**Hand-over after the visit: fencing exhibit for a science museum**

The buyer fits out museum halls. For this hall he wants two life-size sword fighters facing each other on one low stage. We supply a fencing humanoid robot: a lunging figure that advances and retreats on its own half of the stage. It has a six-axis sword arm, a turning waist and head, and a free arm that holds the empty scabbard. The second fighter is the same product turned round, so the halves must butt together. We expect six figures a year.

What he needs:
- Crown of the head at most 1.9 m above the deck.
- Half stage at most 2.5 m long, 2.2 m wide and 300 mm high, everything fitted. At most 300 kg in all, for the hall floor.
- An advance of at least 0.7 m in 2 s.
- The sword hand reaches at least 450 mm from its shoulder and carries 3 kg. Its flange is ISO 9409-1-50-4-M6, because the museum will change props. The free hand carries 1 kg.
- The visitors' barrier stands 2 m either side of the line of travel. Nothing may reach it.
- Bouts run all day, indoors, in dust from shoes. If power fails, the arms must stay up.
- The deck bears a 100 kg fitter.
- The sword arm shows its mechanics; the rest is dressed as a fencer. No cable may show on the figure, and the chest must open for service.

The hall's cabinet gives each figure 48 V and 1.5 kW, an RS-485 bus and a 24 V safety loop, all arriving at the closed end of the stage.

This is a premium product: looks and reliability come before price. We are a small automation builder. We can't laminate, and our machine for body panels takes nothing much bigger than half a torso.

**Design reasoning**

**1. What the bout asks of the machine**

I take 50 kg for the figure and 15 kg for what carries it. All-day running means gravity loads must stay under each drive's rated torque, with peaks kept for thrusts. The worst poses are the sword arm stretched level with 3 kg, and the free arm stretched level with 1 kg.

**2. Fixed legs on a hidden carriage**

Jointed legs lose. With some 30 kg above the hips, 0.29 m behind the front knee, that knee could need 30 × 9.81 × 0.29 = 85 N m just to stand. They also add at least six axes. A boom from behind would show. So the lunge is a welded steel frame, and the figure rides on a carriage under the deck. Two risers pass through a 290 mm slot, and the feet float 40 mm above the deck.

- The legs are 50 × 50 × 3 tube. The stretched arm tilts the waist with about 94 N m; even with the 85 N m above added, one leg alone would see 179,000 / 7,800 mm³ = 23 MPa.
- The rails are 400 mm apart, under the deck's edges, so dust from the slot falls between them onto a pan.
- A welded frame isn't straight enough for rails. Each rail lies in a milled aluminium seat, levelled on peeled shims.
- Travel is 800 mm. Fully advanced, the front toe stops 48 mm short of the line where the halves meet.

**3. A belt for the advance**

A ball screw would lie greased under the open slot; a toothed belt runs dry. A 32-tooth pulley moves it 160 mm a turn. The 400 W servo and 10:1 gearbox give 150 N rated and 450 N peak at 500 mm/s. At 150 N, 65 kg accelerates at 2.3 m/s², so 0.7 m takes 0.7/0.5 + 0.5/2.3 = 1.6 s. Each belt run is tensioned to 450 N, so the shaft carries 900 N; the gearbox is ordered for 1,500 N.

**4. A sword arm of our own**

A bought arm saves labour, but usually brings its own controller and cable bundle. The hall offers only 48 V, a bus and a safety loop, and the cables must stay inside. We build six joints in three sizes, 90, 76 and 64 mm across, each with its own driver board.

Strain wave gears of 100:1 leave room for a hollow shaft. A planetary gear with 0.1° of play would let the sword's point, 1.35 m from the shoulder, rattle by 2.4 mm.

Needs below take each link's estimated weight at its outer end.

| Axis | Needs, N m | Rated / peak, N m |
|---|---|---|
| Base | 48 | 56 / 100 |
| Shoulder | (3 × 0.597 + 3.7 × 0.244 + 1.8 × 0.457 + 2.1 × 0.542) × 9.81 = 46 | 56 / 100 |
| Elbow | 20 | 28 / 54 |
| Wrist 1 | 6 | 12 / 28 |
| Wrists 2, 3 | under 6 | 12 / 28 |

The large motor gives 0.9 N m × 100 × 0.7 = 63 N m; the gears bear 64, 51 and 14 N m on average. A crossed roller bearing in each joint takes the tilt.

**5. Arms that stay up without power**

A friction brake on every rotor takes length. Instead, a spring pushes a pin between the six arms of a star on the rotor, so a joint at rest drops at most 60°/100 = 0.6° before it catches. The star slips at 1.4 times rated torque, which spares the gear in a stop at speed: 190 N × 2 faces × 0.2 × 10.3 mm = 0.78 N m at the large rotor, or 78 N m at the joint. The track, waist and free arm have brakes in their drives. The neck turns about a vertical axis and needs none.

**6. Waist, neck and free arm from bought actuators**

Hollow actuators with bearing, encoder and driver inside carry these links directly; a belt stage at the waist would only add parts.

- **Waist:** about 8 kg m² with the sword arm out. 40 N m reaches 60°/s in 0.2 s.
- **Neck:** 2 N m for a light, nearly balanced head.
- **Free shoulder, both axes:** even with all 4 kg of arm and the 1 kg load at the fist, 5 × 9.81 × 0.651 = 32 N m, against 35 rated.
- **Free elbow:** 2 kg at 383 mm is 7.5 N m, against 15.

The lift's 70 N m peak passes through two 6 mm dowels, 42 mm apart: 1.7 kN each. Their holes are reamed through both pieces together, so these stay a pair.

The chest faces the audience, turned 25° toward the opponent. A wedge sets the sword arm's base back in line with the slot.

**7. A body without moulds**

Six figures a year don't pay for moulds. The shells are sintered in PA12, mostly 2.5 mm thick, split into halves that fit the machine, then filled and painted. Leg halves are bonded round the steel with tongue and groove. The trunk is screwed, and the chest and back plates come off by hand on magnets.

**8. Power and cables**

All axes at rated torque and speed give 927 W; 927 / 0.7 / 48 = 28 A. A 10 mm trunk cable runs through a drag chain of 100 mm radius to a plug under the carriage, then up the rear leg and through the waist to a fused board in the chest. In the arms, cables pass through the hollow shafts.

**Making**

- Stage and leg frames: S235 tube, bar and plate, sawn or laser-cut, welded, painted.
- Carriage, brackets, torso plates: 6061, laser-cut, sawn or turned. The free arm's two links are 7075.
- Joint housings: sand-cast A356, machined from their open ends. Milling these elbows from solid would waste most of the block.
- Rotor shafts: 42CrMo4, turned and ground.
- Blade: 3 mm stainless 420, hardened, with 1 mm blunt edges and a rounded point.
- Scabbard: routed rosewood with sintered fittings.
- Deck, skirts and slot boards: 18 mm plywood.
- Bought: rails, belt, actuators, frameless motors, gear sets, bearings, connectors.

**Assembly and service**

1. Weld the stage frame; fit the drive and tension the belt; align seats and rails.
2. Fit the carriage, then the leg frame with its cable already threaded.
3. Bond the leg and pelvis shells; fit waist, torso and the free arm with its scabbard; close trunk and head.
4. Build each sword joint on the bench, then join them outward from the base. Caps go on after wiring.
5. Fit sword, deck and skirts.

The figure unplugs under the carriage and lifts off by eight M10 screws. Loose, it stands on flanges 130 mm wide, so 50 × 9.81 × 0.065 = 32 N m hold it against up to 94 N m from the sword arm. So the neck plate has two M8 threads above the spine bars, reached with the head, the neck sleeve and the trunk's shells off. Two eye bolts for 140 kg each are to come with the figure; should one carry it all, its 8 mm of thread sees 50 × 9.81 / 100 mm² = 5 MPa. The sword arm is folded first, and a hoist must hold the figure from before the screws come out until they are back.

**Against the brief**

- Head: met, 1,695 mm above the deck.
- Stage: met, 2,242 mm long over the stop button, 1,930 wide, 250 high. Its open end is flush, so two halves butt together; nothing but their weight locks them. A 450 N thrust asks 450 / (230 × 9.81) = 0.20 of grip from the feet, too close for plastic on a polished floor, so they are bought with rubber soles, whose grip is to be tried in the hall.
- Mass: estimated at 230 kg; to be weighed.
- Advance: met by calculation, 800 mm of travel and 0.7 m in 1.6 s.
- Sword hand: met, 542 mm from shoulder to last wrist; 3 kg centred in the grip is within rated torque on the estimated weights; flange to the standard.
- Free hand: 1 kg met, with little in reserve.
- Barrier: missed. The sword stays short of it, but a visitor who leans over it isn't safe. The scabbard's end reaches at most 0.204 + 0.651 + 0.672 = 1.53 m from the waist axis, the sword's point 0.354 + 0.554 + 0.798 = 1.71 m. That leaves 0.29 m, less than an arm leaned over, so a clear screen too high to reach across must take the place of the hall's belt barrier, which costs some of the view. At the closed end the sword and the scabbard can pass beyond the stage, the point by at most 1.71 − 0.86 = 0.85 m, so the screen must stand further out there. Its height, its line and what holds it have still to be worked out, and the buyer has to agree to it.
- All-day running: gravity stays within rated torque, closest at the free shoulder with 32 of 35 N m. The heat in the capped joints and the life of the gears have still to be worked out over a bout's cycle; the seals' hold against dust, and belt and clutch wear, to be tested.
- Power failure: every axis that gravity loads has a brake; the star's slip torque depends on friction and is to be tested.
- Fitter on the deck: met by the steel, and by the plywood if it is birch, which the order must name. The narrow end panel sees 981 × 625/4 / 10,476 mm³ = 15 MPa, where birch plywood bears about 34 across its grain; the longest joist span sees about 100 MPa of S235's 235 when he stands at the slot's edge. The slot could still take his foot, so three loose boards, not drawn yet, are to come with the stage and cover it while he works. They are 400 mm wide and 980, 700 and 210 mm long, with battens that drop into the slot. They fit before, between and behind the risers when the carriage stands where a bout starts, so it must be brought there first. The shortest sees 981 × 290/4 / 11,340 mm³ = 6 MPa.
- Supply: met, 1.32 kW with every axis at its rated torque and speed. The bus and the safety loop have their own socket beside the power's, at the closed end. All peaks at once would exceed it, so the bout must be programmed to avoid that.
- Looks and service: met. Cables run inside. The chest and back plates lift off by hand, and four screws then free the trunk's front half. Its back half comes off only after the head and the neck sleeve.
- Cost: not costed.

Weak spots:
- Bonded leg shells must be cut to reach the steel.
- The sole plates have only 0.2 mm of height to spare in the feet, so some grooves will need scraping.
- The yoke cover has a thin sliver at one edge, which must be cut back in the model before release.
- The track's plates need their edges broken by hand.
- Two pins on the chest board join solid copper and solder slowly; the copper round them needs thermal spokes that still carry the current.
- The base housing's thick corner needs a chill in the mould.

**A long blade, an open slot and a top-heavy fencer**

The boards will close the slot, and the eye bolts will hold the fencer; both have still to be added to the model that follows. The screen against the blade isn't in it either, and holds up its release.

design.py (build123d, millimetres) builds the pieces and their assembly, and ends with product, the parts list, where each made piece names the folder of its shop programs. Its other words: bodies: what moves as one, the first standing still; joins: how the copies of a body hold; joints: a tree, each at 0 in the pose drawn; flexible: thin and springy; stops: copies that meet at the end of a range; couples: gears, screws, belts and cables; cables: drawn only; order: each copy with the way it comes from, and how far; show: about six seconds of the product at work; yearly: how many are made in a year; spec: the ratings, loads, sizes and flows of such a product; drives: what moves each axis; tools: tool points with their payload; tolerances: datums, sizes and fits that matter, by piece. Part 1 of 5:

FILE: design.py
"""Fencing humanoid: a lunging figure on a stage track, with a six-axis sword arm, a waist, a neck and a free arm that holds the scabbard."""

import math
from bisect import bisect
from collections import defaultdict, namedtuple
from contextlib import contextmanager
from functools import cache
from itertools import accumulate, product as product_of

from build123d import *


X, Y, Z = Vector(1, 0, 0), Vector(0, 1, 0), Vector(0, 0, 1)
UP, DOWN = (Align.CENTER, Align.CENTER, Align.MIN), (Align.CENTER, Align.CENTER, Align.MAX)
FRONT, BACK, LEAD, REAR = -1, 1, 0, 1

# ---- Screws: pitch, clearance hole, socket head, countersunk head and key, by thread. Machine screws go in with medium thread locker
Metric = namedtuple("Metric", "pitch clear head sunk key")
METRIC = {3: Metric(0.5, 3.4, 5.5, 6.72, 2.5), 4: Metric(0.7, 4.5, 7, 8.96, 3), 5: Metric(0.8, 5.5, 8.5, 11.2, 4), 6: Metric(1, 6.6, 10, 13.44, 5),
          8: Metric(1.25, 9, 13, 17.92, 6), 10: Metric(1.5, 11, 16, 22.4, 8), 12: Metric(1, 12.5, 0, 0, 0), 16: Metric(1.5, 16.5, 0, 0, 0),
          20: Metric(1.5, 20.5, 0, 0, 0), 22: Metric(1.5, 22.5, 0, 0, 0), 28: Metric(1.5, 30, 0, 0, 0)}
SUNK = 0.25  # a countersunk head lies this far under its face
PILOT_PLAY, GLUE_GAP, SHELL_PLAY, PRESS, BEARING_PRESS = 0.04, 0.1, 0.4, 0.03, 0.01

# ---- Stage: one figure's half, open toward the opponent's half. The hall's belt barrier is no part of it
DECK, PLY = 250, 18  # height of the deck
STAGE_X0, STAGE_X1, STAGE_Y, SLOT_Y, SEAM_X = -1303, 907, 965, 145, 712
# The frame
TUBE, BEAM_WALL, JOIST_WALL, FOOT_H = 40, 4, 2, 30
BEAM_TOP, JOIST_TOP = FOOT_H + TUBE, DECK - PLY
FRAME_X1, FRAME_Y = STAGE_X1 - PLY - 2, STAGE_Y - PLY - 2
BEAMS_X, DRIVE_X, IDLER_X = (-1220, -265, FRAME_X1 - TUBE / 2), 690, -850
DRIVE_BAR_T, PAD, PAD_T, EARTH_Y = 25, 30, 8, -60
JOISTS_Y = (-FRAME_Y + TUBE / 2, -300, 300, FRAME_Y - TUBE / 2)
FEET_Y = (-860, -250, 250, 860)
DECK_SCREWS_X, END_SCREW_X, SKIRT_SCREWS_X, END_SKIRT_SCREWS_Y = (-1150, -200, 640), 810, (-1100, -150, 760), (-780, -100, 780)
SKIRT_Z0 = 15
BED, BED_WALL, BED_X0, RAILS_Y = 50, 5, BEAMS_X[0] - TUBE / 2, (-200, 200)
BED_TOP = BEAM_TOP + BED
RAIL_X0, RAIL_LENGTH, RAIL_W, RAIL_H, RAIL_PITCH = -1100, 1600, 20, 17.5, 120
RAIL_SCREWS_X = [RAIL_X0 + 20 + k * RAIL_PITCH for k in range(14)]
# Each rail lies against the shoulder of a milled seat. The seats are brought level and parallel to 0.03 on peeled shims, whatever the welded frame does
SEAT_W, SEAT_T, SEAT_SHOULDER, SEAT_GROOVE, SEAT_END, SHIM_T = 50, 20, 3, 21, 10, 3
SEAT_SCREWS, SEAT_SCREW_SINK, SEAT_SCREW_ROOM = [(x + RAIL_PITCH / 2, y) for x in RAIL_SCREWS_X[::2] for y in (-16.5, 16.5)], 8, 10
SEAT_TOP = BED_TOP + SHIM_T + SEAT_T
RAIL_Z = SEAT_TOP - SEAT_SHOULDER
BLOCKS_X, BLOCK_H, BLOCK_HOLES = (-300, 400), 30, (36, 32)
CARRIAGE_X0, CARRIAGE_X1, CARRIAGE_Y, CARRIAGE_T, CARRIAGE_Z = -400, 560, 230, 15, RAIL_Z + BLOCK_H
STROKE = (-750, 50)
BUFFER_L, STOP_T, STOP_W, STOP_H = 30, 10, 36, 75
STOPS_X = (CARRIAGE_X0 + STROKE[0] - BUFFER_L, CARRIAGE_X1 + STROKE[1] + BUFFER_L)
STOP_Z = CARRIAGE_Z + CARRIAGE_T / 2
SWITCH_LEAD, SWITCH_GAP, SWITCH_L = 20, 2, 60  # each limit switch sees the carriage's edge this long before the buffers, across this gap
SWITCHES_X = (CARRIAGE_X0 + STROKE[0] + SWITCH_LEAD, CARRIAGE_X1 + STROKE[1] - SWITCH_LEAD)
PAN_T, PAN_Y = 2, 168
TRACK_WALL_Y = JOISTS_Y[2] - (TUBE + PAN_T) / 2
BELT_PITCH, BELT_T, BELT_LINE = 5, 2.2, 0.57  # 5M profile; the pitch line lies 0.57 outside the pulley
TRACK_TEETH, TRACK_BELT_W, BELT_Y, BELT_Z = 32, 25, -102, 113
BRACKET_Y, BRACKET_W, BRACKET_FOOT, BRACKET_H, BRACKET_T, BRACKET_SCREWS = -70, 76, 100, 75, 8, (66, 88)
CLAMP_X, CLAMP_L, CLAMP_W, CLAMP_HOLES, CLAMP_PLATE_T = 60, 80, 50, (56, 37), 8
CLAMP_TEETH, TOOTH_W, TOOTH_H, CLAMP_SCREW_SINK, CLAMP_SCREW_ROOM, CLAMP_TAPS_X = 14, 3, 2.2, 9.5, 10, (-14, 14)
IDLER_SLOT, JACK_L = (48, 11), 50  # a jack screw pushes the idler along its slot, to 450 N in each run of the belt, at which the lower run hums at 22 Hz
CHAIN_W, CHAIN_H, CHAIN_FLOOR, CHAIN_END_L, CHAIN_FIXED_X, CHAIN_LOOP_X, CHAIN_MOVING_X = 38, 15, 2.5, 40, 20, -140, 250
CHAIN_MOUNT_L, CLIP_X, CLIP_W, CLIP_TAB, CLIP_SCREW_Y = 70, 58, 12, (18, 2), 12.5  # a lined clip grips the cable behind each end of the chain
CHAIN_R, CHAIN_FIXED_Y, CHAIN_POST_T, CHAIN_HANGER_T = 100, 145, 6, 16  # the drag chain lies on its side on the pan, and bends at ten diameters of its thickest cable
CHAIN_MOVING_Y, CHAIN_Z = CHAIN_FIXED_Y - 2 * CHAIN_R, BEAM_TOP + PAN_T + CHAIN_W / 2 + 2
PANEL_Y, PANEL_Z, PANEL_W, PANEL_H, PANEL_T = 60, 135, 220, 100, 5
PANEL_SOCKETS, PANEL_BUTTON, PANEL_HOLES = (-60, -10), 55, (200, 80)
POWER_SOCKET, SIGNAL_SOCKET = 20, 16  # two shell sizes, so that neither plug goes into the other socket
FUSE_BLOCK, FUSE_BLOCK_Y, FUSE_FOOT, FUSE_HOLES = (40, 48, 32), 130, (70, 4), 59
# Gearbox face: 60 square, 50 pilot, four M5 on a 70 circle, 14 shaft with a DIN 6885 key
GEARBOX, GEARBOX_PILOT, GEARBOX_PCD, GEARBOX_SHAFT, GEARBOX_SHAFT_L, GEARBOX_L = 60, 50, 70, 14, 45, 65
TRACK_SERVO_L, TRACK_SERVO_SOCKETS, SERVO_SOCKET_H = 150, (90, 120, 150, 180), 8

# ---- Leg frame
LEG_TUBE, LEG_WALL, LEG_PLATE_T = 50, 3, 12
FLANGE_Z, FLANGE_W, FLANGE_HOLES = CARRIAGE_Z + CARRIAGE_T, 130, 96
SOLE_Z, SOLE_D, SOLE_T, SOLE_HOLE = 312, 96, 10, 22
# The figure unplugs at a socket under its rear riser. From there the trunk cable meets only a rubber bush, a nylon guide and the gland that it hangs from
TRUNK_D, LEG_SOCKET, LEG_SOCKET_FLANGE, LEG_SOCKET_HOLES, LEG_SOCKET_ROOM, LEG_PLUG_OUTLET = 10, 28, (35, 3), (27, 27), 52, (48, 45)
HIP_Z, HIP_PLATE, HIP_SLOT_X, HIP_SLOT, HIP_GUIDE_RIM, HIP_GUIDE_LEAN = 1200, (200, 124), 29, (36, 26), 2, 40
GLAND, GLAND_H = 20, 22
FRONT_ANKLE, FRONT_KNEE, FRONT_HIP = Vector(-292, 0, SOLE_Z + SOLE_T), Vector(-292, 0, 772), Vector(-55, 0, HIP_Z)
REAR_ANKLE, REAR_HIP = Vector(472, 0, SOLE_Z + SOLE_T), Vector(50, 0, HIP_Z)

# ---- Skin. Rows are (height, left, right, front, back[, fullness, widest line])
WALL, RIB, SEAM_Y = 2.5, 3, 1
LEG_RIBS, LEG_SEAM = (8, 4), 0.8  # lead and rear; each leg shell is bonded to the frame by a rib at both ends, with an open seam to the next
LAND_W, LAND_H, TONGUE, TONGUE_H, TONGUE_PLAY = 5, 5, (1.5, 3.5), 3, 0.2  # bonded halves meet on a land inside the wall, with tongue and groove
LEG_PEG_D, SPIGOT_H = 3, 4  # a peg in a hole of the tube sets each leg shell's height; a spigot centres the waist band in the pelvis
ANKLE_Z, FOOT_Z = 352, 290
FRONT_SHIN = [(352, -334, -255, -39, 39), (444, -340, -252, -44, 44), (525, -344, -243, -51, 51), (605, -348, -230, -59, 59), (700, -350, -225, -62, 62), (772, -344, -227, -58, 58)]
FRONT_THIGH = [(772, -341, -229, -55, 55), (810, -334, -208, -58, 58), (860, -321, -166, -65, 65), (930, -294, -116, -73, 73), (1000, -252, -73, -78, 78),
               (1070, -210, -36, -78, 78), (1125, -172, -28, -62, 62), (1165, -130, -36, -40, 40)]
REAR_SHIN = [(352, 418, 505, -39, 39), (440, 365, 480, -52, 52), (530, 314, 447, -60, 60), (620, 263, 404, -62, 62), (680, 229, 368, -60, 60), (745, 196, 325, -57, 57)]
REAR_THIGH = [(660, 240, 346, -48, 48), (735, 186, 314, -56, 56), (800, 130, 292, -68, 68), (900, 62, 250, -80, 80), (1000, 8, 197, -85, 85),
              (1070, -12, 168, -82, 82), (1125, -10, 138, -64, 64), (1165, 6, 98, -40, 40)]
REAR_KNEE, REAR_KNEE_SLOPE = Vector(284, 0, 702), 26
FRONT_GROIN, REAR_GROIN, GROIN_SLOPE = Vector(-122, 0, 1040), Vector(92, 0, 1032), 26
FOOT = [(-212, -50, 50, 291, 350, 2.5), (-130, -54, 54, 290, 349, 2.6), (-70, -55, 55, 290, 346, 2.8), (0, -57, 57, 290, 351, 3.2), (66, -55, 55, 290, 351, 3.2)]  # along the foot
FOOT_TOE, FOOT_HEEL, FOOT_HOLE, FOOT_SEAM = 62, 42, 85, 0.5
FRONT_FOOT_X, REAR_FOOT_X, REAR_FOOT_TURN = -293, 464, 72
PIVOT_W, PIVOT_H, PIVOT_T, PIVOT_SINK, PIVOT_CROWN = 36, 24, 8, 6.5, 55

TORSO_TURN = -25  # the chest looks between audience and opponent; sizes from here on are across the chest
PELVIS_TOP, BAND_TOP, TRUNK_Z = 1207, 1296, 1299
PELVIS = [(1018, -162, 150, -105, 96, 2.1), (1170, -158, 150, -105, 95, 2.3), (PELVIS_TOP, -152, 148, -105, 93, 2.4)]
CROTCH_ROUND = 118
BAND = (-150, 146, -105, 91, 2.4, -7)
BELT_SIDE, BELT_FRONT, BELT_PROUD = (1231, 1286), (1198, 1246), 5
BELT_DIP_X = (60, 135)
CHEVRON = [(0, 1115), (58, 1178), (64, 1215), (54, 1266)]
CHEVRON_PROUD, BUCKLE = 13, [(56, 1266.2), (48, 1283)]
MID_Y = 10  # the plane of the shoulders
TRUNK = [(TRUNK_Z, -146, 146, -105, 94, 2.5, MID_Y), (1345, -153, 153, -111, 101, 2.6, MID_Y), (1420, -162, 162, -118, 108, 2.7, MID_Y), (1606, -168, 168, -116, 110, 2.7, MID_Y)]
TRUNK_ROUND, STERNUM = 126, 0.07
ARMOUR = [(1295, -152, 152, -111, 100, 2.5, MID_Y), (1345, -159, 159, -117, 107, 2.6, MID_Y), (1420, -168, 168, -124, 114, 2.7, MID_Y), (1613, -175, 175, -122, 116, 2.7, MID_Y)]
ARMOUR_ROUND, ARMOUR_FLARE, ARMOUR_T, ARMHOLE, ARMOUR_CORNER, ARMOUR_CORNER_Z = 133, 50, 3, 62, 45, 1355
ARMOUR_HEM = [(0, 1358), (22, 1350), (55, 1324), (95, 1313), (135, 1322), (175, 1372)]
TRUNK_POSTS = [(x, z) for x in (-48, 48) for z in (1398, 1486)]
POST_D, POST_BORE, POST_FLOOR, PEG_D, MAGNET = 17, 12, 4, 11, (8, 3)
NECK_Y, NECK_D, NECK_TOP, NECKLINE = 40, 110, 1692, 35
HEAD_Z, HEAD_R, HEAD_FLAT, HEAD_WALL = 1809, 136, 114, 3
EAR_D, EAR_Y, EAR_BOSS_D, EAR_MAGNET_PCD, HEAD_GROOVE_R, HEAD_GROOVE_W = 124, 116, 80, 102, 103, 6
BROW_H, BROW_X, BROW_PROUD, VISOR_H, VISOR_ANGLE = 52, -74, 4, 8, 44
HEAD_SCREWS = {FRONT: (30, -14), BACK: (14, -30)}

# ---- Waist and torso frame
# Bought hollow actuators. Both faces have six screws, a pilot and a dowel
Mount = namedtuple("Mount", "pcd screw pilot bore output")
ARM_MOUNT, WAIST_MOUNT = Mount(40, 4, 20, 12, 50), Mount(86, 6, 40, 26, 98)
Actuator = namedtuple("Actuator", "d length mount")
WAIST_DRIVE, SHOULDER_DRIVE, ELBOW_DRIVE, NECK_DRIVE = Actuator(110, 100, WAIST_MOUNT), Actuator(76, 62, ARM_MOUNT), Actuator(66, 52, ARM_MOUNT), Actuator(56, 46, ARM_MOUNT)
# A port is an XT30 socket (15 A) for the supply and a JST GH socket for the bus; a shoulder actuator has two, wired through. The neck's 20 W go by one M8 plug
POWER_PLUG, POWER_NOSE, POWER_PLUG_H, BOOT_D, BOOT_L, OUTLET_Z, BUS_PLUG, BUS_PLUG_X, BUS_PLUG_H = (5.2, 10.2), (4.2, 9.2, 6), 15, 6.5, 8, 11.5, (4.2, 5, 3), 6, 3
SHOULDER_PORT, SHOULDER_WINDOW, WAIST_PORT_X, WAIST_WINDOW, ELBOW_PORT_Z, ELBOW_PORT_ANGLE = (-32, 5.8), (-36, -23, 24), -46, 18, 16, -60  # the window: from, to, width
NECK_SOCKET_D, NECK_WINDOW = 7, 9
WAIST_PLATE_Z, WAIST_PLATE_T, WAIST_PLATE_D = 1345, 15, 132
COLUMN_Z, COLUMN_TOP, COLUMN_D, COLUMN_T = HIP_Z + LEG_PLATE_T, WAIST_PLATE_Z - WAIST_DRIVE.length, 118, 12
COLUMN_FLANGE, COLUMN_PCD, COLUMN_BOLT_ANGLE = 158, 140, 35  # with the trunk's shells off, a key reaches these screws through the top of the waist band
SPINE_Z, SPINE_TOP, SPINE_GAP, SPINE_T = WAIST_PLATE_Z + WAIST_PLATE_T, 1573, 76, 6
SHOULDER_Z = SPINE_TOP - SPINE_GAP / 2
BAR, BARS_X, LOW_BAR_HOLES, TOP_BAR_HOLES = 20, (-34, 34), (-20, 10), (-24, 14)
WEDGE_X, WEDGE_SCREWS, WEDGE_FACE_SCREWS, ARM_PLATE_T = -132, [(x, z) for x in (-143, -164) for z in (-26, 26)], (40, 44), 12
SWING_PLATE_X, SWING_PLATE_T, SWING_PLATE_SCREWS = 50, 12, (-30, 30)
NECK_PLATE_T, NECK_PLATE_R, SLEEVE_PCD = 8, 50, 88
LIFTING_Y = -5  # under the neck sleeve, an M8 eye bolt goes in above each spine bar when the figure is lifted off
CHEST_BOARD, CHEST_BOARD_HOLES, CHEST_BOARD_Z, BOARD_T, STANDOFF_H = (110, 64), (100, 54), 1442, 1.6, 10
PLUG_PEG, PLUG_PEG_D = (-3.5, 4.8), 1.8  # the locating peg of the sword arm's Mega-Fit header, from its middle
HEAD_POST_D, HEAD_POST_TOP, HEAD_HUB_D, HEAD_HUB_H = 20, 1852, 29, 36

LEFT_X, LEFT_SWING, LEFT_LIFT, LEFT_FLEX = 204, 12, 21, 34
LIFT_RANGE, FLEX_MAX = (18, 110), 120  # the arm lifts from the flank to the flare of the armour
LEFT_UPPER, LEFT_WRIST, LEFT_FIST = 268, 279, 383
LINK_Y, LINK_T, LINK_R, LINK_W, LINK_END_W = 26, 8, 27, 38, 20
LINK_CROOK = [(-8, 0), (-8, 40), (-LINK_W / 2, 75)]  # each link is cut back on the inside of the elbow
YOKE_FOOT_T, YOKE_SCREWS, YOKE_DOWELS = 12, (-9, 9), (-21, 21)  # two dowels carry the lift torque from cheek to foot, in holes reamed through both together
YOKE_X = SWING_PLATE_X + SWING_PLATE_T + SHOULDER_DRIVE.length - LEFT_X
CHEEK_Y = SHOULDER_DRIVE.length - LINK_Y
SHOULDER_R, SHOULDER_CUFF, CHEEK_WAY, HOOD_L, ELBOW_R, FIST_R, SHELL_GAP = 55, 58, 94, 62, 47, 54, 3
UPPER_ARM = [(-LEFT_UPPER, -50, 50, -49, 49), (-215, -54, 54, -53, 53), (-150, -55, 57, -56, 56), (-95, -53, 55, -54, 54), (-SHOULDER_CUFF, -51, 51, -51, 51)]
FOREARM = [(-LEFT_WRIST, -39, 39, -13, 63), (-200, -44, 44, -26, 60), (-120, -47, 47, -38, 55), (-60, -47, 47, -45, 50), (-24, -47, 47, -47, 48)]
UPPER_POSTS, FOREARM_POSTS, FOREARM_SEAM, FIST_SCREW, ARM_POST_D = (-90, -185), (-105, -235), 14, -300, 13
SCABBARD_L, SCABBARD_W, SCABBARD_T, SCABBARD_SLOPE, SCABBARD_GRIP, FITTING_WALL = 850, 40, 20, 33, 208, 1.5
THROAT_L, BAND_L, BANDS_AT, CHAPE_AT, CHAPE_L, BLADE_ROOM_T, LUG_Y = 76, 40, (272, 478), 758, 122, 2, -SCABBARD_W / 2 - 5
FRET, CORD_TAIL, THUMB_R = (20, 12), 50, 19

# ---- Sword arm
# Each link ends in a socket: outside, bore, the number of radial screws that hold a spigot in it, and the spigot's length
SPIGOT_L, TUBE_SPIGOT_L, SPIGOT_WALL, SOCKET_SCREW_Z, BAND_W, BAND_T = 10, 17, 6, 5.3, 9.5, 2.5
Socket = namedtuple("Socket", "d bore screws spigot", defaults=[SPIGOT_L])
WIDE, MIDDLE, NARROW = Socket(88, 76, 10), Socket(74, 62, 8), Socket(62, 50, 6)
# The link tubes are bonded into their castings as well, which fills the play; the shoulder's 100 N m put 2 MPa on the bond
DEEP_MIDDLE, DEEP_NARROW = (socket._replace(spigot=TUBE_SPIGOT_L) for socket in (MIDDLE, NARROW))
# Joint sizes, measured from the socket that the output flange sits in. All but d
Size = namedtuple("Size", "d axis cap socket gear gear_pcd gear_screws gear_top spline_h cup boss race_top hub_pcd hub_screw stack stator_bore floor shaft bearing")
Boss = namedtuple("Boss", "d t bore pcd screws screw")  # of the gear's cup; these, the spline and its place over the boss are those of CSG-20, 17 and 14-2A
LARGE = Size(90, 64, 124, WIDE, 70, 62, 12, 50, 7.5, 51, Boss(32, 3, 16, 24, 8, 5), 21, 42, 6, 24, 38, 90, 17, 26)
MEDIUM = Size(76, 52, 112, MIDDLE, 60, 54, 8, 45, 6.5, 43, Boss(27.2, 3, 10, 19, 6, 5), 18.5, 35, 5, 18, 29, 79, 15, 24)
SMALL = Size(64, 43, 100, NARROW, 50, 44, 6, 38.5, 6, 35, Boss(23, 2.4, 11, 17, 6, 4), 15, 26, 4, 12, 22, 66.5, 12, 21)
HOUSING_Z, RACE_Z, FLANGE_FLOOR, BULKHEAD, WINDING, BEARING_W, SHIELD_T = 4, 6, -3, 9.5, 3.5, 5, 7
ROTOR_SHIM_T, END_PLAY, FELT_T = 0.5, 0.05, 3  # the rotor has a shoulder behind each bearing; the felt is squeezed by a third
RACE_BORE, CABLE_TUBE_D, CABLE_TUBE_WALL, TUBE_CHAMFERS, SHAFT_BORE, SEAL_D, SEAL_W, SEAL_GRIP = 11, 8, 0.5, (0.1, 0.2), 8.8, 12, 3, 0.3
# The cable tube stands on a lip in a boss of the output flange, under a set screw. The flange's pilot closes the groove of an O-ring in the race
TUBE_BOSS_D, TUBE_BOSS_Z, TUBE_FOOT, TUBE_SCREW_Z, KEY_WAY, RACE_PILOT_L, O_RING, O_RING_GROOVE = 16, -8, -7, -5, 3.8, 3, 1.8, 2.5
# Pin brake, measured from the top of the end shield. Its star slips on the hub at 1.4 times the joint's rated torque, so a stop at speed ends as heat.
# The wave spring is squeezed by 2.5, so the 0.16 by which clip and washers may be thin costs a fifteenth of that torque
CLUTCH_Z, CLUTCH_BORE, CLUTCH_SEAT, CLUTCH_D, CLUTCH_ROOM, CLUTCH_FLANGE_D, CLUTCH_FLANGE_T = -0.7, 11, 4.5, 17, 15, 26, 1.4
CLIP_Z, CLIP_T, CLIP_GROOVE, CLUTCH_WASHER, CLUTCH_SPRING_H = 0.3, 1, (16.2, 1.1), (17.1, 24, 0.5), 2.7  # DIN 471 groove
CLUTCH_SPRING_Z = CLIP_Z + CLIP_T + CLUTCH_WASHER[2]
STAR_Z, STAR_R, STAR_T, STAR_PLAY = CLUTCH_SPRING_Z + CLUTCH_SPRING_H + CLUTCH_WASHER[2], 20.5, 1.5, 0.2
# The solenoid's 96 ohms get the full 48 V for 30 ms: 700 ampere-turns pull 2 N across the stroke, against a spring of 0.8 N. A fifth of that current then holds it, at 1 W
SOLENOID_D, SOLENOID_PROUD, SOLENOID_R, SOLENOID_ANGLE, PIN_D, PIN_STROKE, PLUNGER = 12, 4, 20, 135, 4, 2, (6, -4, 1)  # the plunger's diameter and ends, held in
# Encoders: the motor's is an optical disc, so the output's magnet is the only one that its chip sees
DISC_Z, DISC_T, DISC_TRACK_R, RING_Z, RING_D, RING_BORE, RING_T, RING_CHIP_R = STAR_Z + STAR_T + CLUTCH_FLANGE_T, 0.2, 11, 6.2, 14, 10, 2.5, 8
TUBE_TOP, TUBE_SOCKET_L = 8.4, 4
BOARD_D, BOARD_PCD, BOARD_BORE, GUIDE_D, GUIDE_LIP, SHORT_STANDOFF_H, STANDOFF_TAPS = 56, 48, 10, 12.5, 1.2, 5, (6, 4.3)
CABLE_WAY, LEAD_WAY, WINDOW_UP, BOARD_NOTCHES = 7, (8, 6), 6, [(0, 21.2, 10.4), (SOLENOID_ANGLE, 25, 4)]  # the leads' way: long, deep; a notch: angle, from this radius, width
DUCT_SLOT, DUCT_OUT, DUCT_LEGS, DUCT_WALL = 10, 2.4, 1.3, 1  # a duct walls the wiring off from the star; its middle lies this far outside the cable way's
CUP_BORE, CUP_WALL, CUP_H, LUG_SLOT, LUG_SLOT_Z, LUG_ANGLES = 8, 1.1, 7.5, 4.4, 2.5, (0, 115)  # a cup round each supply terminal; the lugs lie in its slots and can't turn
JOINT_PLUGS = {"plus": (13.3, 10.5), "minus": (-18.3, -12.6), "centre bus": (-13, 3.5), "edge bus": (-13, -3.5), "motor": (15, -8), "brake": (-22.3, 10)}
CAP_WALL, CAP_POST_D, CAP_FLOOR, CAP_SCREW_ROOM, LIP_H = 1.65, 8.8, 1.5, 6.2, 2.5
ARM_X, BASE_D, BASE_PCD, BASE_T, COLLAR_R, COLLAR_X = -212, 128, 110, 10, 69, -171
D1, SHOULDER_OFFSET, A2, ELBOW_OFFSET, A3, WRIST_OFFSET, D6 = 151.9, 119.8, 243.65, 92.5, 213.25, 85, 81.9
SHOULDER_BRANCH, ELBOW_BRANCH, FOREARM_BRANCH, UPPER_TUBE_D, FOREARM_TUBE_D = 66, 56, 50, 66, 54
BASE_H, BASE_BRANCH, WRIST_BRANCH = D1 - LARGE.axis, SHOULDER_OFFSET - LARGE.axis, WRIST_OFFSET - SMALL.axis
FOREARM_AXIS, TOOL_L = ELBOW_OFFSET - MEDIUM.axis, D6 - SMALL.axis
UPPER_TUBE_L, FOREARM_TUBE_L = A2 - SHOULDER_BRANCH - ELBOW_BRANCH, A3 - FOREARM_BRANCH - WRIST_BRANCH
TOOL_PCD, TOOL_PILOT, TOOL_RIM, TOOL_RIM_L = 50, 31.5, 63, 6.5  # ISO 9409-1-50-4-M6
POSE = (-58, -16, 93, 25, 94, -35)
ELBOW_FOLD = 160  # the joint itself turns 360 each way; a little further than this, the wrist meets the shoulder

# ---- Sword, measured from the tool axis toward the point
GRIP_FROM, GUARD_FROM, GUARD_L, GUARD_W, GUARD_T, POINT = -32, 110, 52, 80, 8, 790
BLADE_W, BLADE_T, TANG_W, SCALE_T, SCALE_BEVEL, EDGE_LAND, BEVEL_ANGLE, POINT_L = 30, 3, 26, 8.5, 2, 1, 6, 45
TANG_BLEND, TANG_BLEND_R, GUARD_PINS = 24, 80, [(GUARD_FROM + 22, y) for y in (-28, 28)]  # inside the guard
GRIP_Z, CLAMP_BAR_W, CLAMP_DISC_T, CLAMP_JAW, CLAMP_CAP_T, CLAMP_SCREWS = 30, 38, 8, 5, 7, [(x, y) for x in (0, 90) for y in (-14.5, 14.5)]


# ======== Places and features ========

def frame(origin, z, x):
    return Location(Plane(origin, x_dir=x, z_dir=z))


def facing(origin, z):
    """A place on a face whose outward direction is z."""
    return frame(origin, z, Y if abs(Vector(z).X) > 0.9 else X - Vector(z) * Vector(z).X)


def axis_of(place):
    return Plane(place).z_dir


def swung(vector, about, degrees):
    return vector.rotate(Axis((0, 0, 0), about), degrees)


def bolt_circle(pcd, count, z=0, start=0, way=Z):
    return [facing(swung(X * (pcd / 2), Z, start + 360 * k / count) + Z * z, way) for k in range(count)]


def bolt_grid(size, z=0, way=Z):
    return [facing((i * size[0] / 2, j * size[1] / 2, z), way) for i in (-1, 1) for j in (-1, 1)]


def bolts_round(socket, d):
    """The radial screws of a socket, on the diameter d."""
    ways = [swung(X, Z, 360 * (k + 0.5) / socket.screws) for k in range(socket.screws)]
    return [frame(way * (d / 2) - Z * SOCKET_SCREW_Z, way, Z) for way in ways]


def within(place, places):
    return [place * p for p in places]


def within_each(places, shift):
    return [p * shift for p in places]


Drilled = namedtuple("Drilled", "at along d depth tap thread sink ream")
FEATURES = {"holes": [], "profile": None, "blank": None}  # of the piece that was built last; the shop's programs are written from them


def turned(profile):
    """Revolves (radius, z[, chamfer]) about Z."""
    points = []
    for before, (r, z, *edge), after in zip(profile[-1:] + profile, profile, profile[1:] + profile[:1]):
        corner = Vector(r, z)
        points += [corner + (Vector(*other[:2]) - corner).normalized() * edge[0] for other in (before, after)] if edge else [corner]
    FEATURES["profile"] = [(p.X, p.Y) for p in points]
    revolve(Face(Wire.make_polygon([(p.X, 0, p.Y) for p in points])), Axis.Z)


def rod(d, z0, z1, mode=Mode.ADD, at=(0, 0)):
    with Locations((*at, min(z0, z1))):
        Cylinder(d / 2, abs(z1 - z0), align=UP, mode=mode)


def ring(d, bore, z0, z1):
    rod(d, z0, z1)
    rod(bore, z0, z1, Mode.SUBTRACT)


def block(x, y, z, mode=Mode.ADD):
    with Locations((min(x), min(y), min(z))):
        Box(*(abs(b - a) for a, b in (x, y, z)), align=Align.MIN, mode=mode)


def holes(places, d, depth, sink=0, ream=False, tap=0, thread=0):
    """Holes that go in against each place's z; sink is the diameter of a 90 degree countersink."""
    FEATURES["blank"] = FEATURES["blank"] or BuildPart._get_context().part
    FEATURES["holes"] += [Drilled(p.position, -axis_of(p), d, depth, tap, thread, sink, ream) for p in places]
    mouth = [(tap / 2, 0), (tap / 2, -thread), (d / 2, -thread)] if tap else [(sink / 2 + 0.3, 0.3), (d / 2, (d - sink) / 2)] if sink else [(d / 2, 0)]
    outline = [(0, mouth[0][1]), *(mouth[:2] if tap and thread == depth else [*mouth, (d / 2, -depth)]), (0, -depth)]
    cutter = Solid.revolve(Face(Wire.make_polygon([(r, 0, z) for r, z in outline])), 360, Axis.Z)
    add([cutter.moved(p) for p in places], mode=Mode.SUBTRACT)


def tapped(places, m, depth, through=False):
    pitch = METRIC[m].pitch
    holes(places, round(m - pitch + 0.01, 1), depth if through else depth + 3 * pitch, tap=m, thread=depth)


def cleared(places, m, depth):
    holes(places, METRIC[m].clear, depth)


def countersunk(places, m, depth):
    holes(places, METRIC[m].clear, depth, sink=METRIC[m].sunk + 2 * SUNK)


def threads(places, m, depth, male=False):
    return [{"male": male, "d": m, "pitch": METRIC[m].pitch, "from": p.position, "to": p.position - axis_of(p) * depth} for p in places]


def hull(circles):
    """The outline that wraps two circles (x, y, radius)."""
    (ax, ay, ar), (bx, by, br) = circles
    a, b = Vector(ax, ay), Vector(bx, by)
    way = (b - a).normalized()
    left, right = (swung(way, Z, side * math.degrees(math.acos((ar - br) / (b - a).length))) for side in (1, -1))
    return Face(Wire([Edge.make_line(a + right * ar, b + right * br), Edge.make_three_point_arc(b + right * br, b + way * br, b + left * br),
                      Edge.make_line(b + left * br, a + left * ar), Edge.make_three_point_arc(a + left * ar, a - way * ar, a + right * ar)]))


def mirrored(points):
    """A half outline that starts on the centre line, with its other half."""
    return points + [(-x, y) for x, y in points[::-1] if x]


# ======== Lofted bodies ========

def section_through(x, y0, y1, z0, z1, n, mid, hollow=0):
    """The outline across X at x: y0 to y1 wide at height mid, z0 to z1 high. n: 2 an ellipse, 3 full. hollow: the share by which the middle of the z0 side sinks in."""
    y, half, edges = (y0 + y1) / 2, (y1 - y0) / 2, []
    turns = [k * math.pi / 400 for k in range(401)]
    rise = [abs(math.sin(t)) ** (2 / n) if 0 < k < 400 else 0 for k, t in enumerate(turns)]
    for high in (z1 - mid, z0 - mid):
        fine = [Vector(x, y + half * math.copysign(abs(math.cos(t)) ** (2 / n), math.cos(t)), mid + high * r) for t, r in zip(turns, rise)]
        run = [0, *accumulate((b - a).length for a, b in zip(fine, fine[1:]))]
        spots = [(bisect(run, s := run[-1] * k / 12) - 1, s) for k in range(1, 12)]
        points = [fine[0], *(fine[i] + (fine[i + 1] - fine[i]) * ((s - run[i]) / (run[i + 1] - run[i])) for i, s in spots), fine[-1]]
        points[6] -= Z * min(high, 0) * hollow
        ways = [Vector(0, 0, way * high).normalized() * (run[-1] / 12) for way in (1, -1)]
        edges.append(Edge.make_spline(points, ways, parameters=list(range(13)), scale=False))
    return Wire(edges)


def rounded(row, depth, how, flare=0):
    """Rows that close an end over depth: a "dome", or a "ridge" that keeps its width or flares."""
    x, y0, y1, z0, z1, n, mid = row
    y, out = (y0 + y1) / 2, []
    for f in (0.12, 0.2, 0.3, 0.4, 0.5, 0.6, 0.7, 0.8, 0.87, 0.93, 0.97, 0.99, 1):
        fy, gone = f if how == "dome" else 1, math.sqrt(1 - f * f)
        out.append((x + depth * (1 - gone), y + (y0 - y) * fy - flare * gone ** 2, y + (y1 - y) * fy + flare * gone ** 2, mid + (z0 - mid) * f, mid + (z1 - mid) * f, n, mid))
    return out


def even(rows):
    """Rows at even steps, on curves that pass through the given ones and never overshoot them."""
    steps = [math.hypot(b[0] - a[0], max(abs(v - u) for u, v in zip(a[1:5], b[1:5]))) for a, b in zip(rows, rows[1:])]
    rates = [[(v - u) / h for u, v in zip(a, b)] for a, b, h in zip(rows, rows[1:], steps)]
    slopes = [rates[0], *([2 * p * q / (p + q) if p * q > 0 else 0 for p, q in zip(a, b)] for a, b in zip(rates, rates[1:])), rates[-1]]
    out, count = [], min(max(round(sum(steps) / 20), 14), 30)
    for i in range(count):
        s, k = i * sum(steps) / (count - 1), 0
        while k < len(steps) - 1 and s > steps[k]:
            s, k = s - steps[k], k + 1
        t, h = s / steps[k], steps[k]
        out.append([(1 + 2 * t) * (1 - t) ** 2 * a + t * (1 - t) ** 2 * h * p + t * t * (3 - 2 * t) * b + t * t * (t - 1) * h * q for a, b, p, q in zip(rows[k], rows[k + 1], slopes[k], slopes[k + 1])])
    return out


def lofted(rows, wall=0, start=None, end=None, at=Plane.ZX, hollow=0):
    """A smooth solid through the rows; with wall, the room inside it. start and end close an end as rounded() does; the room runs past a square one."""
    rows = [(*r[:5], r[5] if len(r) > 5 else 2, r[6] if len(r) > 6 else (r[3] + r[4]) / 2) for r in rows]
    near = [(rows[max(k - 1, 0)], rows[min(k + 1, len(rows) - 1)]) for k in range(len(rows))]
    rows = [(r[0], *(r[i] + wall * math.hypot(1, (b[i] - a[i]) / (b[0] - a[0])) * (1 if i % 2 else -1) for i in range(1, 5)), *r[5:]) for r, (a, b) in zip(rows, near)]
    for way, how in ((1, start), (-1, end)):
        first, rest = (rows[0], rows[1:]) if way > 0 else (rows[-1], rows[-2::-1])
        first = (first[0] + way * (wall if how else -bool(wall)), *first[1:])
        rows = ((rounded(first, way * (how[0] - wall), *how[1:]) if how else [first]) + rest)[::way]
    return Solid.make_loft([at * section_through(*r, hollow) for r in even(rows)])


def limb(rows, wall=0):
    """An upright limb whose lofting seams run down its front and back, clear of the joint between its halves."""
    return lofted([(z, y0, y1, -x1, -x0) for z, x0, x1, y0, y1 in rows], wall, at=Plane.ZY)


def seam_lines(room, at=SEAM_Y):
    """Where the long walls of a room cross its seam: each edge, and the side of it that the room lies on."""
    faces = room.intersect(Face.make_rect(5000, 5000, Plane.XZ.offset(-at))).faces()
    walls = [(face, edge) for face in faces for edge in face.edges() if edge.geom_type == GeomType.BSPLINE and edge.length > 50]
    return [(edge, 1 if face.is_inside(edge @ 0.5 + (edge % 0.5).cross(Y)) else -1) for face, edge in walls]


def along_seam(lines, across, y, short):
    """Strips that follow a seam and end short of its corners; across is measured from the wall inward, y from the seam."""
    strips = []
    for edge, inward in lines:
        spots = [(short + (edge.length - 2 * short) * k / 16) / edge.length for k in range(17)]
        a, b = (Edge.make_spline([edge @ t + (edge % t).cross(Y) * inward * by + Y * y[0] for t in spots]) for by in across)
        strips.append(Solid.extrude(Face(Wire([a, Edge.make_line(a @ 1, b @ 1), b, Edge.make_line(b @ 0, a @ 0)])), Y * (y[1] - y[0])))
    return strips


def with_lands(room, at=SEAM_Y, short=6):
    """The room less the lands along its seam, and the seam's lines."""
    lines = seam_lines(room, at)
    return room.cut(*along_seam(lines, (-2 * LAND_W, LAND_W), (-LAND_H, LAND_H), short)), lines


def half(shell, side, at=SEAM_Y, lying=Location(), seam=()):
    """The front or back half of a shell, turned as it lies in the printer. Along the seam's lines the front has a tongue and the back a groove."""
    with BuildPart() as piece:
        add(shell)
        block((-1000, 1000), (at, at + side * 500), (-1000, 2500), Mode.INTERSECT)
        if seam and side == FRONT:
            add(along_seam(seam, TONGUE, (-1, TONGUE_H), 13))
        elif seam:
            add(along_seam(seam, (TONGUE[0] - TONGUE_PLAY, TONGUE[1] + TONGUE_PLAY), (-1, TONGUE_H + SHELL_PLAY), 13 - TONGUE_PLAY), mode=Mode.SUBTRACT)
    with BuildPart() as laid:
        add(piece.part.moved(lying))
    return laid.part


# ======== Legs and pelvis ========

TORSO = Rot(0, 0, TORSO_TURN)
Leg = namedtuple("Leg", "shin thigh knee groin shin_tube thigh_tube knee_caps ankle_caps lying")


def on_limb(rows, z, angle, sink=PIVOT_SINK):
    """The seat of a pivot cap on a limb, at a height and an angle from +x."""
    def point(z):
        k = min(max(bisect([r[0] for r in rows], z), 1), len(rows) - 1)
        _, x0, x1, y0, y1 = (a + (b - a) * (z - rows[k - 1][0]) / (rows[k][0] - rows[k - 1][0]) for a, b in zip(rows[k - 1], rows[k]))
        return Vector((x0 + x1) / 2 + (x1 - x0) / 2 * math.cos(math.radians(angle)), (y1 - y0) / 2 * math.sin(math.radians(angle)), z)
    across = swung(Y, Z, angle)
    out = across.cross(point(z + 10) - point(z - 10)).normalized()
    return frame(point(z) - out * sink, out, across)


def sloping(origin, degrees):
    return Plane(origin, z_dir=swung(Z, Y, degrees), x_dir=Y)


FRONT_LEG = Leg(FRONT_SHIN, FRONT_THIGH, sloping(FRONT_KNEE, 0), sloping(FRONT_GROIN, GROIN_SLOPE), (FRONT_ANKLE, FRONT_KNEE), (FRONT_KNEE, FRONT_HIP),
                [on_limb(FRONT_THIGH, 787, a) for a in (-92, 92)], [on_limb(FRONT_SHIN, 376, a) for a in (4, 184)], Rot(0, 0, 45) * Rot(0, 50, 0))
REAR_LEG = Leg(REAR_SHIN, REAR_THIGH, sloping(REAR_KNEE, -REAR_KNEE_SLOPE), sloping(REAR_GROIN, -GROIN_SLOPE), (REAR_ANKLE, REAR_HIP), (REAR_ANKLE, REAR_HIP),
               [on_limb(REAR_THIGH, 736, -24, 3.6), on_limb(REAR_THIGH, 692, 156)], [on_limb(REAR_SHIN, 368, a) for a in (-94, 94)], Rot(0, 0, 45) * Rot(0, -24, 0))


def pivot_outline(more=0):
    with BuildSketch() as outline:
        with Locations((0, PIVOT_H / 2 - PIVOT_W / 2)):
            Circle(PIVOT_W / 2 + more)
        Rectangle(2 * PIVOT_W, PIVOT_H + 2 * more, mode=Mode.INTERSECT)
    return outline.sketch.face()


def pivot_bosses(seats):
    for seat in seats:
        extrude(seat * Pos(0, 0, -2) * pivot_outline(2), 20, mode=Mode.SUBTRACT)


def pivot_pockets(seats):
    for seat in seats:
        extrude(seat * pivot_outline(0.2), 20, mode=Mode.SUBTRACT)


def make_pivot_cap():
    with BuildPart() as cap:
        extrude(pivot_outline(), PIVOT_T)
        with Locations(Pos(0, -3, PIVOT_T - PIVOT_CROWN) * Rot(90, 0, 0)):
            Sphere(PIVOT_CROWN, mode=Mode.INTERSECT)
    return cap.part


def tube_way(ends, *ribs):
    """Cuts the way of a leg tube through the ribs at these planes, with a gap for the paste."""
    line = Axis(ends[0], ends[1] - ends[0])
    with BuildSketch(*[Plane(frame(line.intersect(rib), line.direction, Y)) for rib in ribs]) as way:
        RectangleRounded(LEG_TUBE + 2 * GLUE_GAP, LEG_TUBE + 2 * SHELL_PLAY, 2 * LEG_WALL + GLUE_GAP)
    extrude(way.sketch, 24, both=True, mode=Mode.SUBTRACT)


def leg_pegs(which):
    """Where the pegs of the shin's lower rib and of the thigh's upper rib enter the front of their tubes."""
    leg, rib = (FRONT_LEG, REAR_LEG)[which], LEG_RIBS[which]
    ribs = ((leg.shin_tube, Plane.XY.offset(ANKLE_Z + rib / 2)), (leg.thigh_tube, leg.groin.offset(-rib / 2 - LEG_SEAM)))
    return [facing(Axis(start, end - start).intersect(plane) - Y * LEG_TUBE / 2, -Y) for (start, end), plane in ribs]


def leg_peg(place):
    with Locations(place):
        rod(LEG_PEG_D, 0.5 - LEG_WALL, 2)


@cache
def shin_shell(which):
    leg = (FRONT_LEG, REAR_LEG)[which]
    with BuildPart() as room:
        add(limb(leg.shin, WALL))
        split(bisect_by=leg.knee.offset(-LEG_RIBS[which] - LEG_SEAM), keep=Keep.BOTTOM)
        split(bisect_by=Plane.XY.offset(ANKLE_Z + LEG_RIBS[which]))
        pivot_bosses(leg.ankle_caps)
    hollow, seam = with_lands(room.part)
    with BuildPart() as shell:
        add(limb(leg.shin))
        split(bisect_by=leg.knee.offset(-LEG_SEAM), keep=Keep.BOTTOM)
        add(hollow, mode=Mode.SUBTRACT)
        pivot_pockets(leg.ankle_caps)
        tube_way(leg.shin_tube, leg.knee, Plane.XY.offset(ANKLE_Z))
        leg_peg(leg_pegs(which)[0])
        if not which:
            block((FRONT_KNEE.X - 27, FRONT_KNEE.X + 32), (-27, 27), (FRONT_KNEE.Z - 10, FRONT_KNEE.Z + 1), Mode.SUBTRACT)  # clears the knee's weld
    return shell.part, seam


@cache
def thigh_shell(which):
    leg = (FRONT_LEG, REAR_LEG)[which]
    with BuildPart() as room:
        add(limb(leg.thigh, WALL))
        split(bisect_by=leg.groin.offset(-LEG_RIBS[which] - LEG_SEAM), keep=Keep.BOTTOM)
        split(bisect_by=leg.knee.offset(LEG_RIBS[which]))
        pivot_bosses(leg.knee_caps)
    hollow, seam = with_lands(room.part)
    with BuildPart() as shell:
        add(limb(leg.thigh))
        split(bisect_by=leg.groin.offset(-LEG_SEAM), keep=Keep.BOTTOM)
        if which:
            split(bisect_by=leg.knee)
        add(hollow, mode=Mode.SUBTRACT)
        pivot_pockets(leg.knee_caps)
        tube_way(leg.thigh_tube, leg.knee, leg.groin)
        leg_peg(leg_pegs(which)[1])
        if not which:
            block((FRONT_KNEE.X - 27, FRONT_KNEE.X + 32), (-27, 27), (FRONT_KNEE.Z - 1, FRONT_KNEE.Z + 10), Mode.SUBTRACT)
    return shell.part, seam


def hips(wall):
    """The pelvis with the tops of both thighs."""
    with BuildPart() as solid:
        add(lofted(PELVIS, wall, start=(CROTCH_ROUND, "dome"), at=Plane(TORSO * Plane.ZX.location)))
        for leg in (FRONT_LEG, REAR_LEG):
            add(limb(leg.thigh, wall).split(leg.groin.offset(RIB if wall else 0)))
    return solid.part


@cache
def pelvis_shell():
    hollow, seam = with_lands(hips(WALL), short=SPIGOT_H + 6)
    with BuildPart() as shell:
        add(hips(0))
        add(hollow, mode=Mode.SUBTRACT)
        for leg in (FRONT_LEG, REAR_LEG):
            tube_way(leg.thigh_tube, leg.groin)
    return shell.part, seam


def make_shin(which, side):
    shell, seam = shin_shell(which)
    return half(shell, side, lying=(FRONT_LEG, REAR_LEG)[which].lying, seam=seam)


def make_thigh(which, side):
    shell, seam = thigh_shell(which)
    return half(shell, side, lying=REAR_LEG.lying if which else Location(), seam=seam)


def make_pelvis(side):
    shell, seam = pelvis_shell()
    return half(shell, side, seam=seam)


@cache
def foot_shell():
    ends = dict(start=(FOOT_TOE, "dome"), end=(FOOT_HEEL, "dome"), at=Plane.XY)
    with BuildPart() as room:
        add(lofted(FOOT, WALL, **ends))
        rod(SOLE_D + 30, SOLE_Z - RIB, SOLE_Z + SOLE_T + RIB, Mode.SUBTRACT)
        rod(FOOT_HOLE - 2, FOOT_Z - 1, ANKLE_Z + 1, Mode.SUBTRACT)
    hollow, seam = with_lands(room.part, FOOT_SEAM)
    with BuildPart() as shell:
        add(lofted(FOOT, **ends))
        add(hollow, mode=Mode.SUBTRACT)
        rod(FOOT_HOLE, FOOT_Z - 1, ANKLE_Z + 1, Mode.SUBTRACT)
        rod(SOLE_D + 2 * SHELL_PLAY, SOLE_Z - GLUE_GAP, SOLE_Z + SOLE_T + GLUE_GAP, Mode.SUBTRACT)
    return shell.part, seam


def make_foot(side):
    shell, seam = foot_shell()
    return half(shell, side, FOOT_SEAM, seam=seam)


# ======== Waist, trunk and head ========

def waist_outline(more, z, row=BAND):
    x0, x1, y0, y1, n, mid = row
    return Face(Plane.ZX * section_through(z, x0 - more, x1 + more, y0 - more, y1 + more, n, mid))


def seen_from_front(points, y0, y1):
    """A prism from y0 to y1 whose outline is given as (x, z)."""
    return Solid.extrude(Face(Wire.make_polygon([(x, y0, z) for x, z in points])), Y * (y1 - y0))


def make_waist_band():
    (_, x0, x1, y0, y1, _), n = PELVIS[-1], PELVIS[-2][5]
    rim, inside, low = (x0, x1, y0, y1, n, (y0 + y1) / 2), -WALL - 2 * SHELL_PLAY, PELVIS_TOP - SPIGOT_H
    with BuildPart() as band:
        extrude(waist_outline(0, PELVIS_TOP), BAND_TOP - PELVIS_TOP, dir=Z)
        extrude(waist_outline(inside, low, rim), SPIGOT_H, dir=Z)
        extrude(waist_outline(-WALL, PELVIS_TOP + WALL), BAND_TOP - PELVIS_TOP - 2 * WALL, dir=Z, mode=Mode.SUBTRACT)
        extrude(waist_outline(inside - WALL, low, rim), SPIGOT_H + WALL, dir=Z, mode=Mode.SUBTRACT)
        rod(COLUMN_FLANGE + 2, BAND_TOP - 10, BAND_TOP, Mode.SUBTRACT)
    return band.part

def make_belt():
    low = CHEVRON[0][1] - 5
    (inner, outer), far = BELT_DIP_X, 170
    front = mirrored([(0, BELT_FRONT[0]), (inner, BELT_FRONT[0]), (outer, BELT_SIDE[0]), (far, BELT_SIDE[0]), (far, BELT_SIDE[1]), (outer, BELT_SIDE[1]), (inner, BELT_FRONT[1])])
    with BuildPart() as chevron:
        extrude(waist_outline(CHEVRON_PROUD, low), BAND_TOP - low, dir=Z)
        add(seen_from_front(mirrored(CHEVRON), -far, -20), mode=Mode.INTERSECT)
    with BuildPart() as strap:
        add(seen_from_front(front, -far, -20))
        block((-far, far), (-20, far), BELT_SIDE)
    with BuildPart() as belt:
        extrude(waist_outline(BELT_PROUD, low), BAND_TOP - low, dir=Z)
        add(strap.part, mode=Mode.INTERSECT)
        add(chevron.part)
        extrude(waist_outline(GLUE_GAP, low), BAND_TOP - low, dir=Z, mode=Mode.SUBTRACT)
        extrude(waist_outline(BELT_PROUD - 2, low - 1), PELVIS_TOP + 1.5 - low, dir=Z, mode=Mode.SUBTRACT)  # the point hangs free of the pelvis
    return belt.part


def make_buckle_mount():
    with BuildPart() as mount:
        extrude(waist_outline(CHEVRON_PROUD - 3, BELT_FRONT[1]), BAND_TOP - BELT_FRONT[1], dir=Z)
        add(seen_from_front(mirrored(BUCKLE), -170, -20), mode=Mode.INTERSECT)
        extrude(waist_outline(GLUE_GAP, BELT_FRONT[1]), BAND_TOP - BELT_FRONT[1], dir=Z, mode=Mode.SUBTRACT)
    return mount.part


def trunk_posts(side, out=0):
    """Where the trunk's posts land on a spine plate."""
    return [facing((x, MID_Y + side * (SPINE_GAP / 2 + SPINE_T + out), z), Y * side) for x, z in TRUNK_POSTS]


def posts(places, d, mode, length=150):
    with Locations(*places):
        Cylinder(d / 2, length, align=UP, mode=mode)


def magnet_pockets(places):
    posts(places, MAGNET[0] + SHELL_PLAY, Mode.SUBTRACT, MAGNET[1])


@cache
def trunk_shell():
    with BuildPart() as room:
        add(lofted(TRUNK, WALL, end=(TRUNK_ROUND, "ridge"), hollow=STERNUM))
        split(bisect_by=Plane.XY.offset(TRUNK_Z + WALL))
        posts(trunk_posts(FRONT) + trunk_posts(BACK), POST_D, Mode.SUBTRACT)
    with BuildPart() as shell:
        add(lofted(TRUNK, end=(TRUNK_ROUND, "ridge"), hollow=STERNUM))
        add(room.part, mode=Mode.SUBTRACT)
        floors = trunk_posts(FRONT, POST_FLOOR) + trunk_posts(BACK, POST_FLOOR)
        posts(floors, POST_BORE, Mode.SUBTRACT)
        countersunk(floors, 4, POST_FLOOR)
        rod(WAIST_DRIVE.d + 2 * SHELL_GAP, TRUNK_Z - 1, TRUNK_Z + 5, Mode.SUBTRACT)
        rod(NECK_D + 4, SPINE_TOP - 2, NECK_TOP, Mode.SUBTRACT, (0, NECK_Y))
        posts([facing((100, MID_Y, SHOULDER_Z), X)], 2 * (SHOULDER_R + SHELL_GAP), Mode.SUBTRACT)
        block((-200, -100), (MID_Y - 46, MID_Y + 46), (SHOULDER_Z - 40, SHOULDER_Z + 40), Mode.SUBTRACT)  # the sword arm's wedge passes here
    return shell.part


def make_trunk(side):
    return half(trunk_shell(), side, MID_Y)


@cache
def armour_shell():
    end = (ARMOUR_ROUND, "ridge", ARMOUR_FLARE)
    tips = trunk_posts(FRONT, POST_FLOOR - SUNK) + trunk_posts(BACK, POST_FLOOR - SUNK)
    with BuildPart() as room:
        add(lofted(ARMOUR, ARMOUR_T, end=end, hollow=STERNUM))
        posts(within_each(tips, Pos(0, 0, 1)), PEG_D, Mode.SUBTRACT)
    with BuildPart() as shell:
        add(lofted(ARMOUR, end=end, hollow=STERNUM))
        add(room.part, mode=Mode.SUBTRACT)
        magnet_pockets(tips)
        with BuildSketch(Plane.XZ) as hem:
            with BuildLine():
                edge = Spline(*[(-x, z) for x, z in ARMOUR_HEM[:0:-1]], *ARMOUR_HEM)
                Polyline(edge @ 1, (edge @ 1).project_to_plane(Plane.XZ) + Y * 1280, (edge @ 0).project_to_plane(Plane.XZ) + Y * 1280, edge @ 0)
            make_face()
        extrude(hem.sketch, 150, both=True, mode=Mode.SUBTRACT)
        with BuildSketch(Plane.YZ.offset(-175), Plane.YZ.offset(175)) as armhole:
            with Locations((MID_Y, SHOULDER_Z - 200)):
                SlotCenterToCenter(400, 2 * ARMHOLE, rotation=90)
            with Locations((MID_Y, ARMOUR_CORNER_Z)):  # the plates' lower corners are round
                Rectangle(2 * (ARMHOLE + ARMOUR_CORNER), 2 * ARMOUR_CORNER, align=(Align.CENTER, Align.MAX))
                with GridLocations(2 * (ARMHOLE + ARMOUR_CORNER), 0, 2, 1):
                    Circle(ARMOUR_CORNER, mode=Mode.SUBTRACT)
        extrude(armhole.sketch, 75, both=True, mode=Mode.SUBTRACT)
        with BuildSketch(Plane.XY.offset(SPINE_TOP - 2)) as neckline:
            with Locations((0, NECK_Y - NECKLINE / 2)):
                SlotCenterToCenter(NECKLINE, NECK_D + 4, rotation=90)
        extrude(neckline.sketch, NECK_TOP - SPINE_TOP, mode=Mode.SUBTRACT)
        with BuildSketch(Plane.XZ) as collar:
            with Locations((COLLAR_X + 2 - 60, SHOULDER_Z)):
                RectangleRounded(120, 2 * COLLAR_R + 4, 12)
        extrude(collar.sketch, 150, both=True, mode=Mode.SUBTRACT)
    return shell.part


ARMOUR_LYING = Rot(0, 0, 38)


def make_armour(side):
    return half(armour_shell(), side, MID_Y + side * 0.5, ARMOUR_LYING)


ARM_BASE = frame((TORSO * Pos(ARM_X, MID_Y, SHOULDER_Z)).position, -X, Z)
COLLAR_SCREWS = [frame((0, side * (COLLAR_R - 1), -ARM_PLATE_T / 2), Y * side, Z) for side in (-1, 1)]


def make_shoulder_collar():
    trunk = ARM_BASE.inverse() * TORSO
    flank = Plane(trunk * facing((COLLAR_X, 0, 0), -X))
    bore = BASE_D / 2 + 0.3
    with BuildPart() as room:
        with BuildSketch(Plane.XZ):
            with BuildLine():
                ThreePointArc((bore, -ARM_PLATE_T), (60, -42), (42, -75))
                Polyline((42, -75), (0, -75), (0, 31), (bore, 31), (bore, -ARM_PLATE_T))
            make_face()
        revolve(axis=Axis.Z)
        split(bisect_by=flank.offset(WALL))
    with BuildPart() as collar:
        with BuildSketch(Plane.XZ):
            with BuildLine():
                ThreePointArc((bore + 2, 30), (COLLAR_R - 1, 18), (COLLAR_R - 1, 2))
                Line((COLLAR_R - 1, 2), (COLLAR_R - 1, -14))
                ThreePointArc((COLLAR_R - 1, -14), (63, -44), (44, -78))
                Polyline((44, -78), (0, -78), (0, 30), (bore + 2, 30))
            make_face()
        revolve(axis=Axis.Z)
        split(bisect_by=flank)
        add(room.part, mode=Mode.SUBTRACT)
        with Locations(trunk * Pos(COLLAR_X, MID_Y, SHOULDER_Z)):
            Box(20, SPINE_GAP + 2 * SPINE_T + 2, SPINE_GAP + 2, mode=Mode.SUBTRACT)
        countersunk(COLLAR_SCREWS, 3, 6)
    return collar.part


def make_neck_sleeve():
    r, top = NECK_D / 2, NECK_TOP - SPINE_TOP - NECK_PLATE_T
    with BuildPart() as sleeve:
        turned([(r - 17, 0), (r, 0), (r, top, 1), (r - WALL, top), (r - WALL, 4), (r - 17, 4)])
        cleared(bolt_circle(SLEEVE_PCD, 3, 4, 30), 4, 4)
    return sleeve.part


def head_screws(side, y):
    return [facing((0, side * y, z), Y * side) for z in HEAD_SCREWS[side]]


def ear_seat(side):
    return facing((0, side * EAR_Y, 0), Y * side)


def ear_magnets(z=0, way=Z):
    return bolt_circle(EAR_MAGNET_PCD, 2, z, 0, way)


@cache
def head_shell():
    groove_y = math.sqrt(HEAD_R ** 2 - HEAD_GROOVE_R ** 2)
    grooves = [Pos(0, side * groove_y, 0) * Rot(90, 0, 0) for side in (FRONT, BACK)]
    far = HEAD_R + 10
    with BuildPart() as brow:
        Sphere(HEAD_R + BROW_PROUD)
        block((-far, BROW_X), (-far, far), (-BROW_H / 2, BROW_H / 2), Mode.INTERSECT)
    with BuildPart() as room:
        Sphere(HEAD_R - HEAD_WALL, rotation=(90, 0, 90))
        block((-far, far), (HEAD_WALL - EAR_Y, EAR_Y - HEAD_WALL), (HEAD_WALL - HEAD_FLAT, far), Mode.INTERSECT)
        with Locations(*grooves):
            Torus(HEAD_GROOVE_R, HEAD_GROOVE_W / 2 + WALL, mode=Mode.SUBTRACT)
        posts(head_screws(FRONT, 4) + head_screws(BACK, 4), 16, Mode.SUBTRACT)
        posts([p for side in (FRONT, BACK) for p in within(ear_seat(side), ear_magnets(-MAGNET[1] - WALL))], MAGNET[0] + 2 * WALL, Mode.SUBTRACT)
    with BuildPart() as shell:
        Sphere(HEAD_R, rotation=(90, 0, 90))
        with Locations(*grooves):
            Torus(HEAD_GROOVE_R, HEAD_GROOVE_W / 2, mode=Mode.SUBTRACT)
        add(brow.part)
        split(bisect_by=Plane.XY.offset(-HEAD_FLAT))
        add(room.part, mode=Mode.SUBTRACT)
        for side in (FRONT, BACK):
            posts([ear_seat(side)], EAR_D + 2 * SHELL_PLAY, Mode.SUBTRACT)
            magnet_pockets(within(ear_seat(side), ear_magnets(way=-Z)))
        revolve(visor_section(0.1, 5), Axis.Z, 2 * VISOR_ANGLE + 0.2, mode=Mode.SUBTRACT)
        rod(NECK_D - 20, -HEAD_FLAT - 1, 5 - HEAD_FLAT, Mode.SUBTRACT)
        rod(HEAD_POST_D, -60, 60, Mode.SUBTRACT)
        seats = head_screws(FRONT, HEAD_POST_D / 2 + 4) + head_screws(BACK, HEAD_POST_D / 2 + 4)
        posts(seats, 10, Mode.SUBTRACT)
        cleared(seats, 4, 6)
    return shell.part


def visor_section(play, proud):
    r0, r1, h = HEAD_R - 0.5, HEAD_R + BROW_PROUD + proud, VISOR_H / 2 + play
    return Rot(0, 0, 180 - VISOR_ANGLE - play) * Face(Wire.make_polygon([(r0, 0, -h), (r1, 0, -h), (r1, 0, h), (r0, 0, h)]))


def make_head(side):
    return half(head_shell(), side, 0)


def make_visor_half():
    with BuildPart() as visor:
        revolve(visor_section(0, 0.5), Axis.Z, VISOR_ANGLE)
    return visor.part


def make_ear():
    r, boss = EAR_D / 2, EAR_BOSS_D / 2
    with BuildPart() as ear:
        with BuildSketch(Plane.XZ):
            with BuildLine():
                Polyline((0, 17), (0, 6), (boss - 6, 6), (boss, 0), (r, 0), (r, 7))
                ThreePointArc((r, 7), (r - 6, 12), (boss + 3, 14))
                Polyline((boss + 3, 14), (boss + 1, 10), (boss - 2, 10), (boss - 4, 13))
                ThreePointArc((boss - 4, 13), (boss / 2 - 2, 16), (0, 17))
            make_face()
        revolve(axis=Axis.Z)
        magnet_pockets(ear_magnets())
    return ear.part


# ======== Free arm: each link hangs along -z from its joint, whose axis is y ========

ELBOW_CAP = frame((0, PIVOT_SINK - ELBOW_R, -LEFT_UPPER - PIVOT_H / 2 + 6), -Y, -X)


def arm_posts(heights, y, side):
    return [facing((0, y, z), Y * side) for z in heights]


def crook(side, more=0):
    """The wedge that each shell gives up on the inside of the elbow; side 1 above it, -1 below."""
    edge = swung(Vector(-150, 0, 0), Y, side * FLEX_MAX / 2)
    shift = swung(Z * side, Y, side * FLEX_MAX / 2) * (SHELL_GAP / 2 + more)
    corners = [shift - edge * 0.1, shift + edge, Vector(-150, 0, -side * 20)]
    return seen_from_front([(p.X, p.Z) for p in corners], -80, 80)
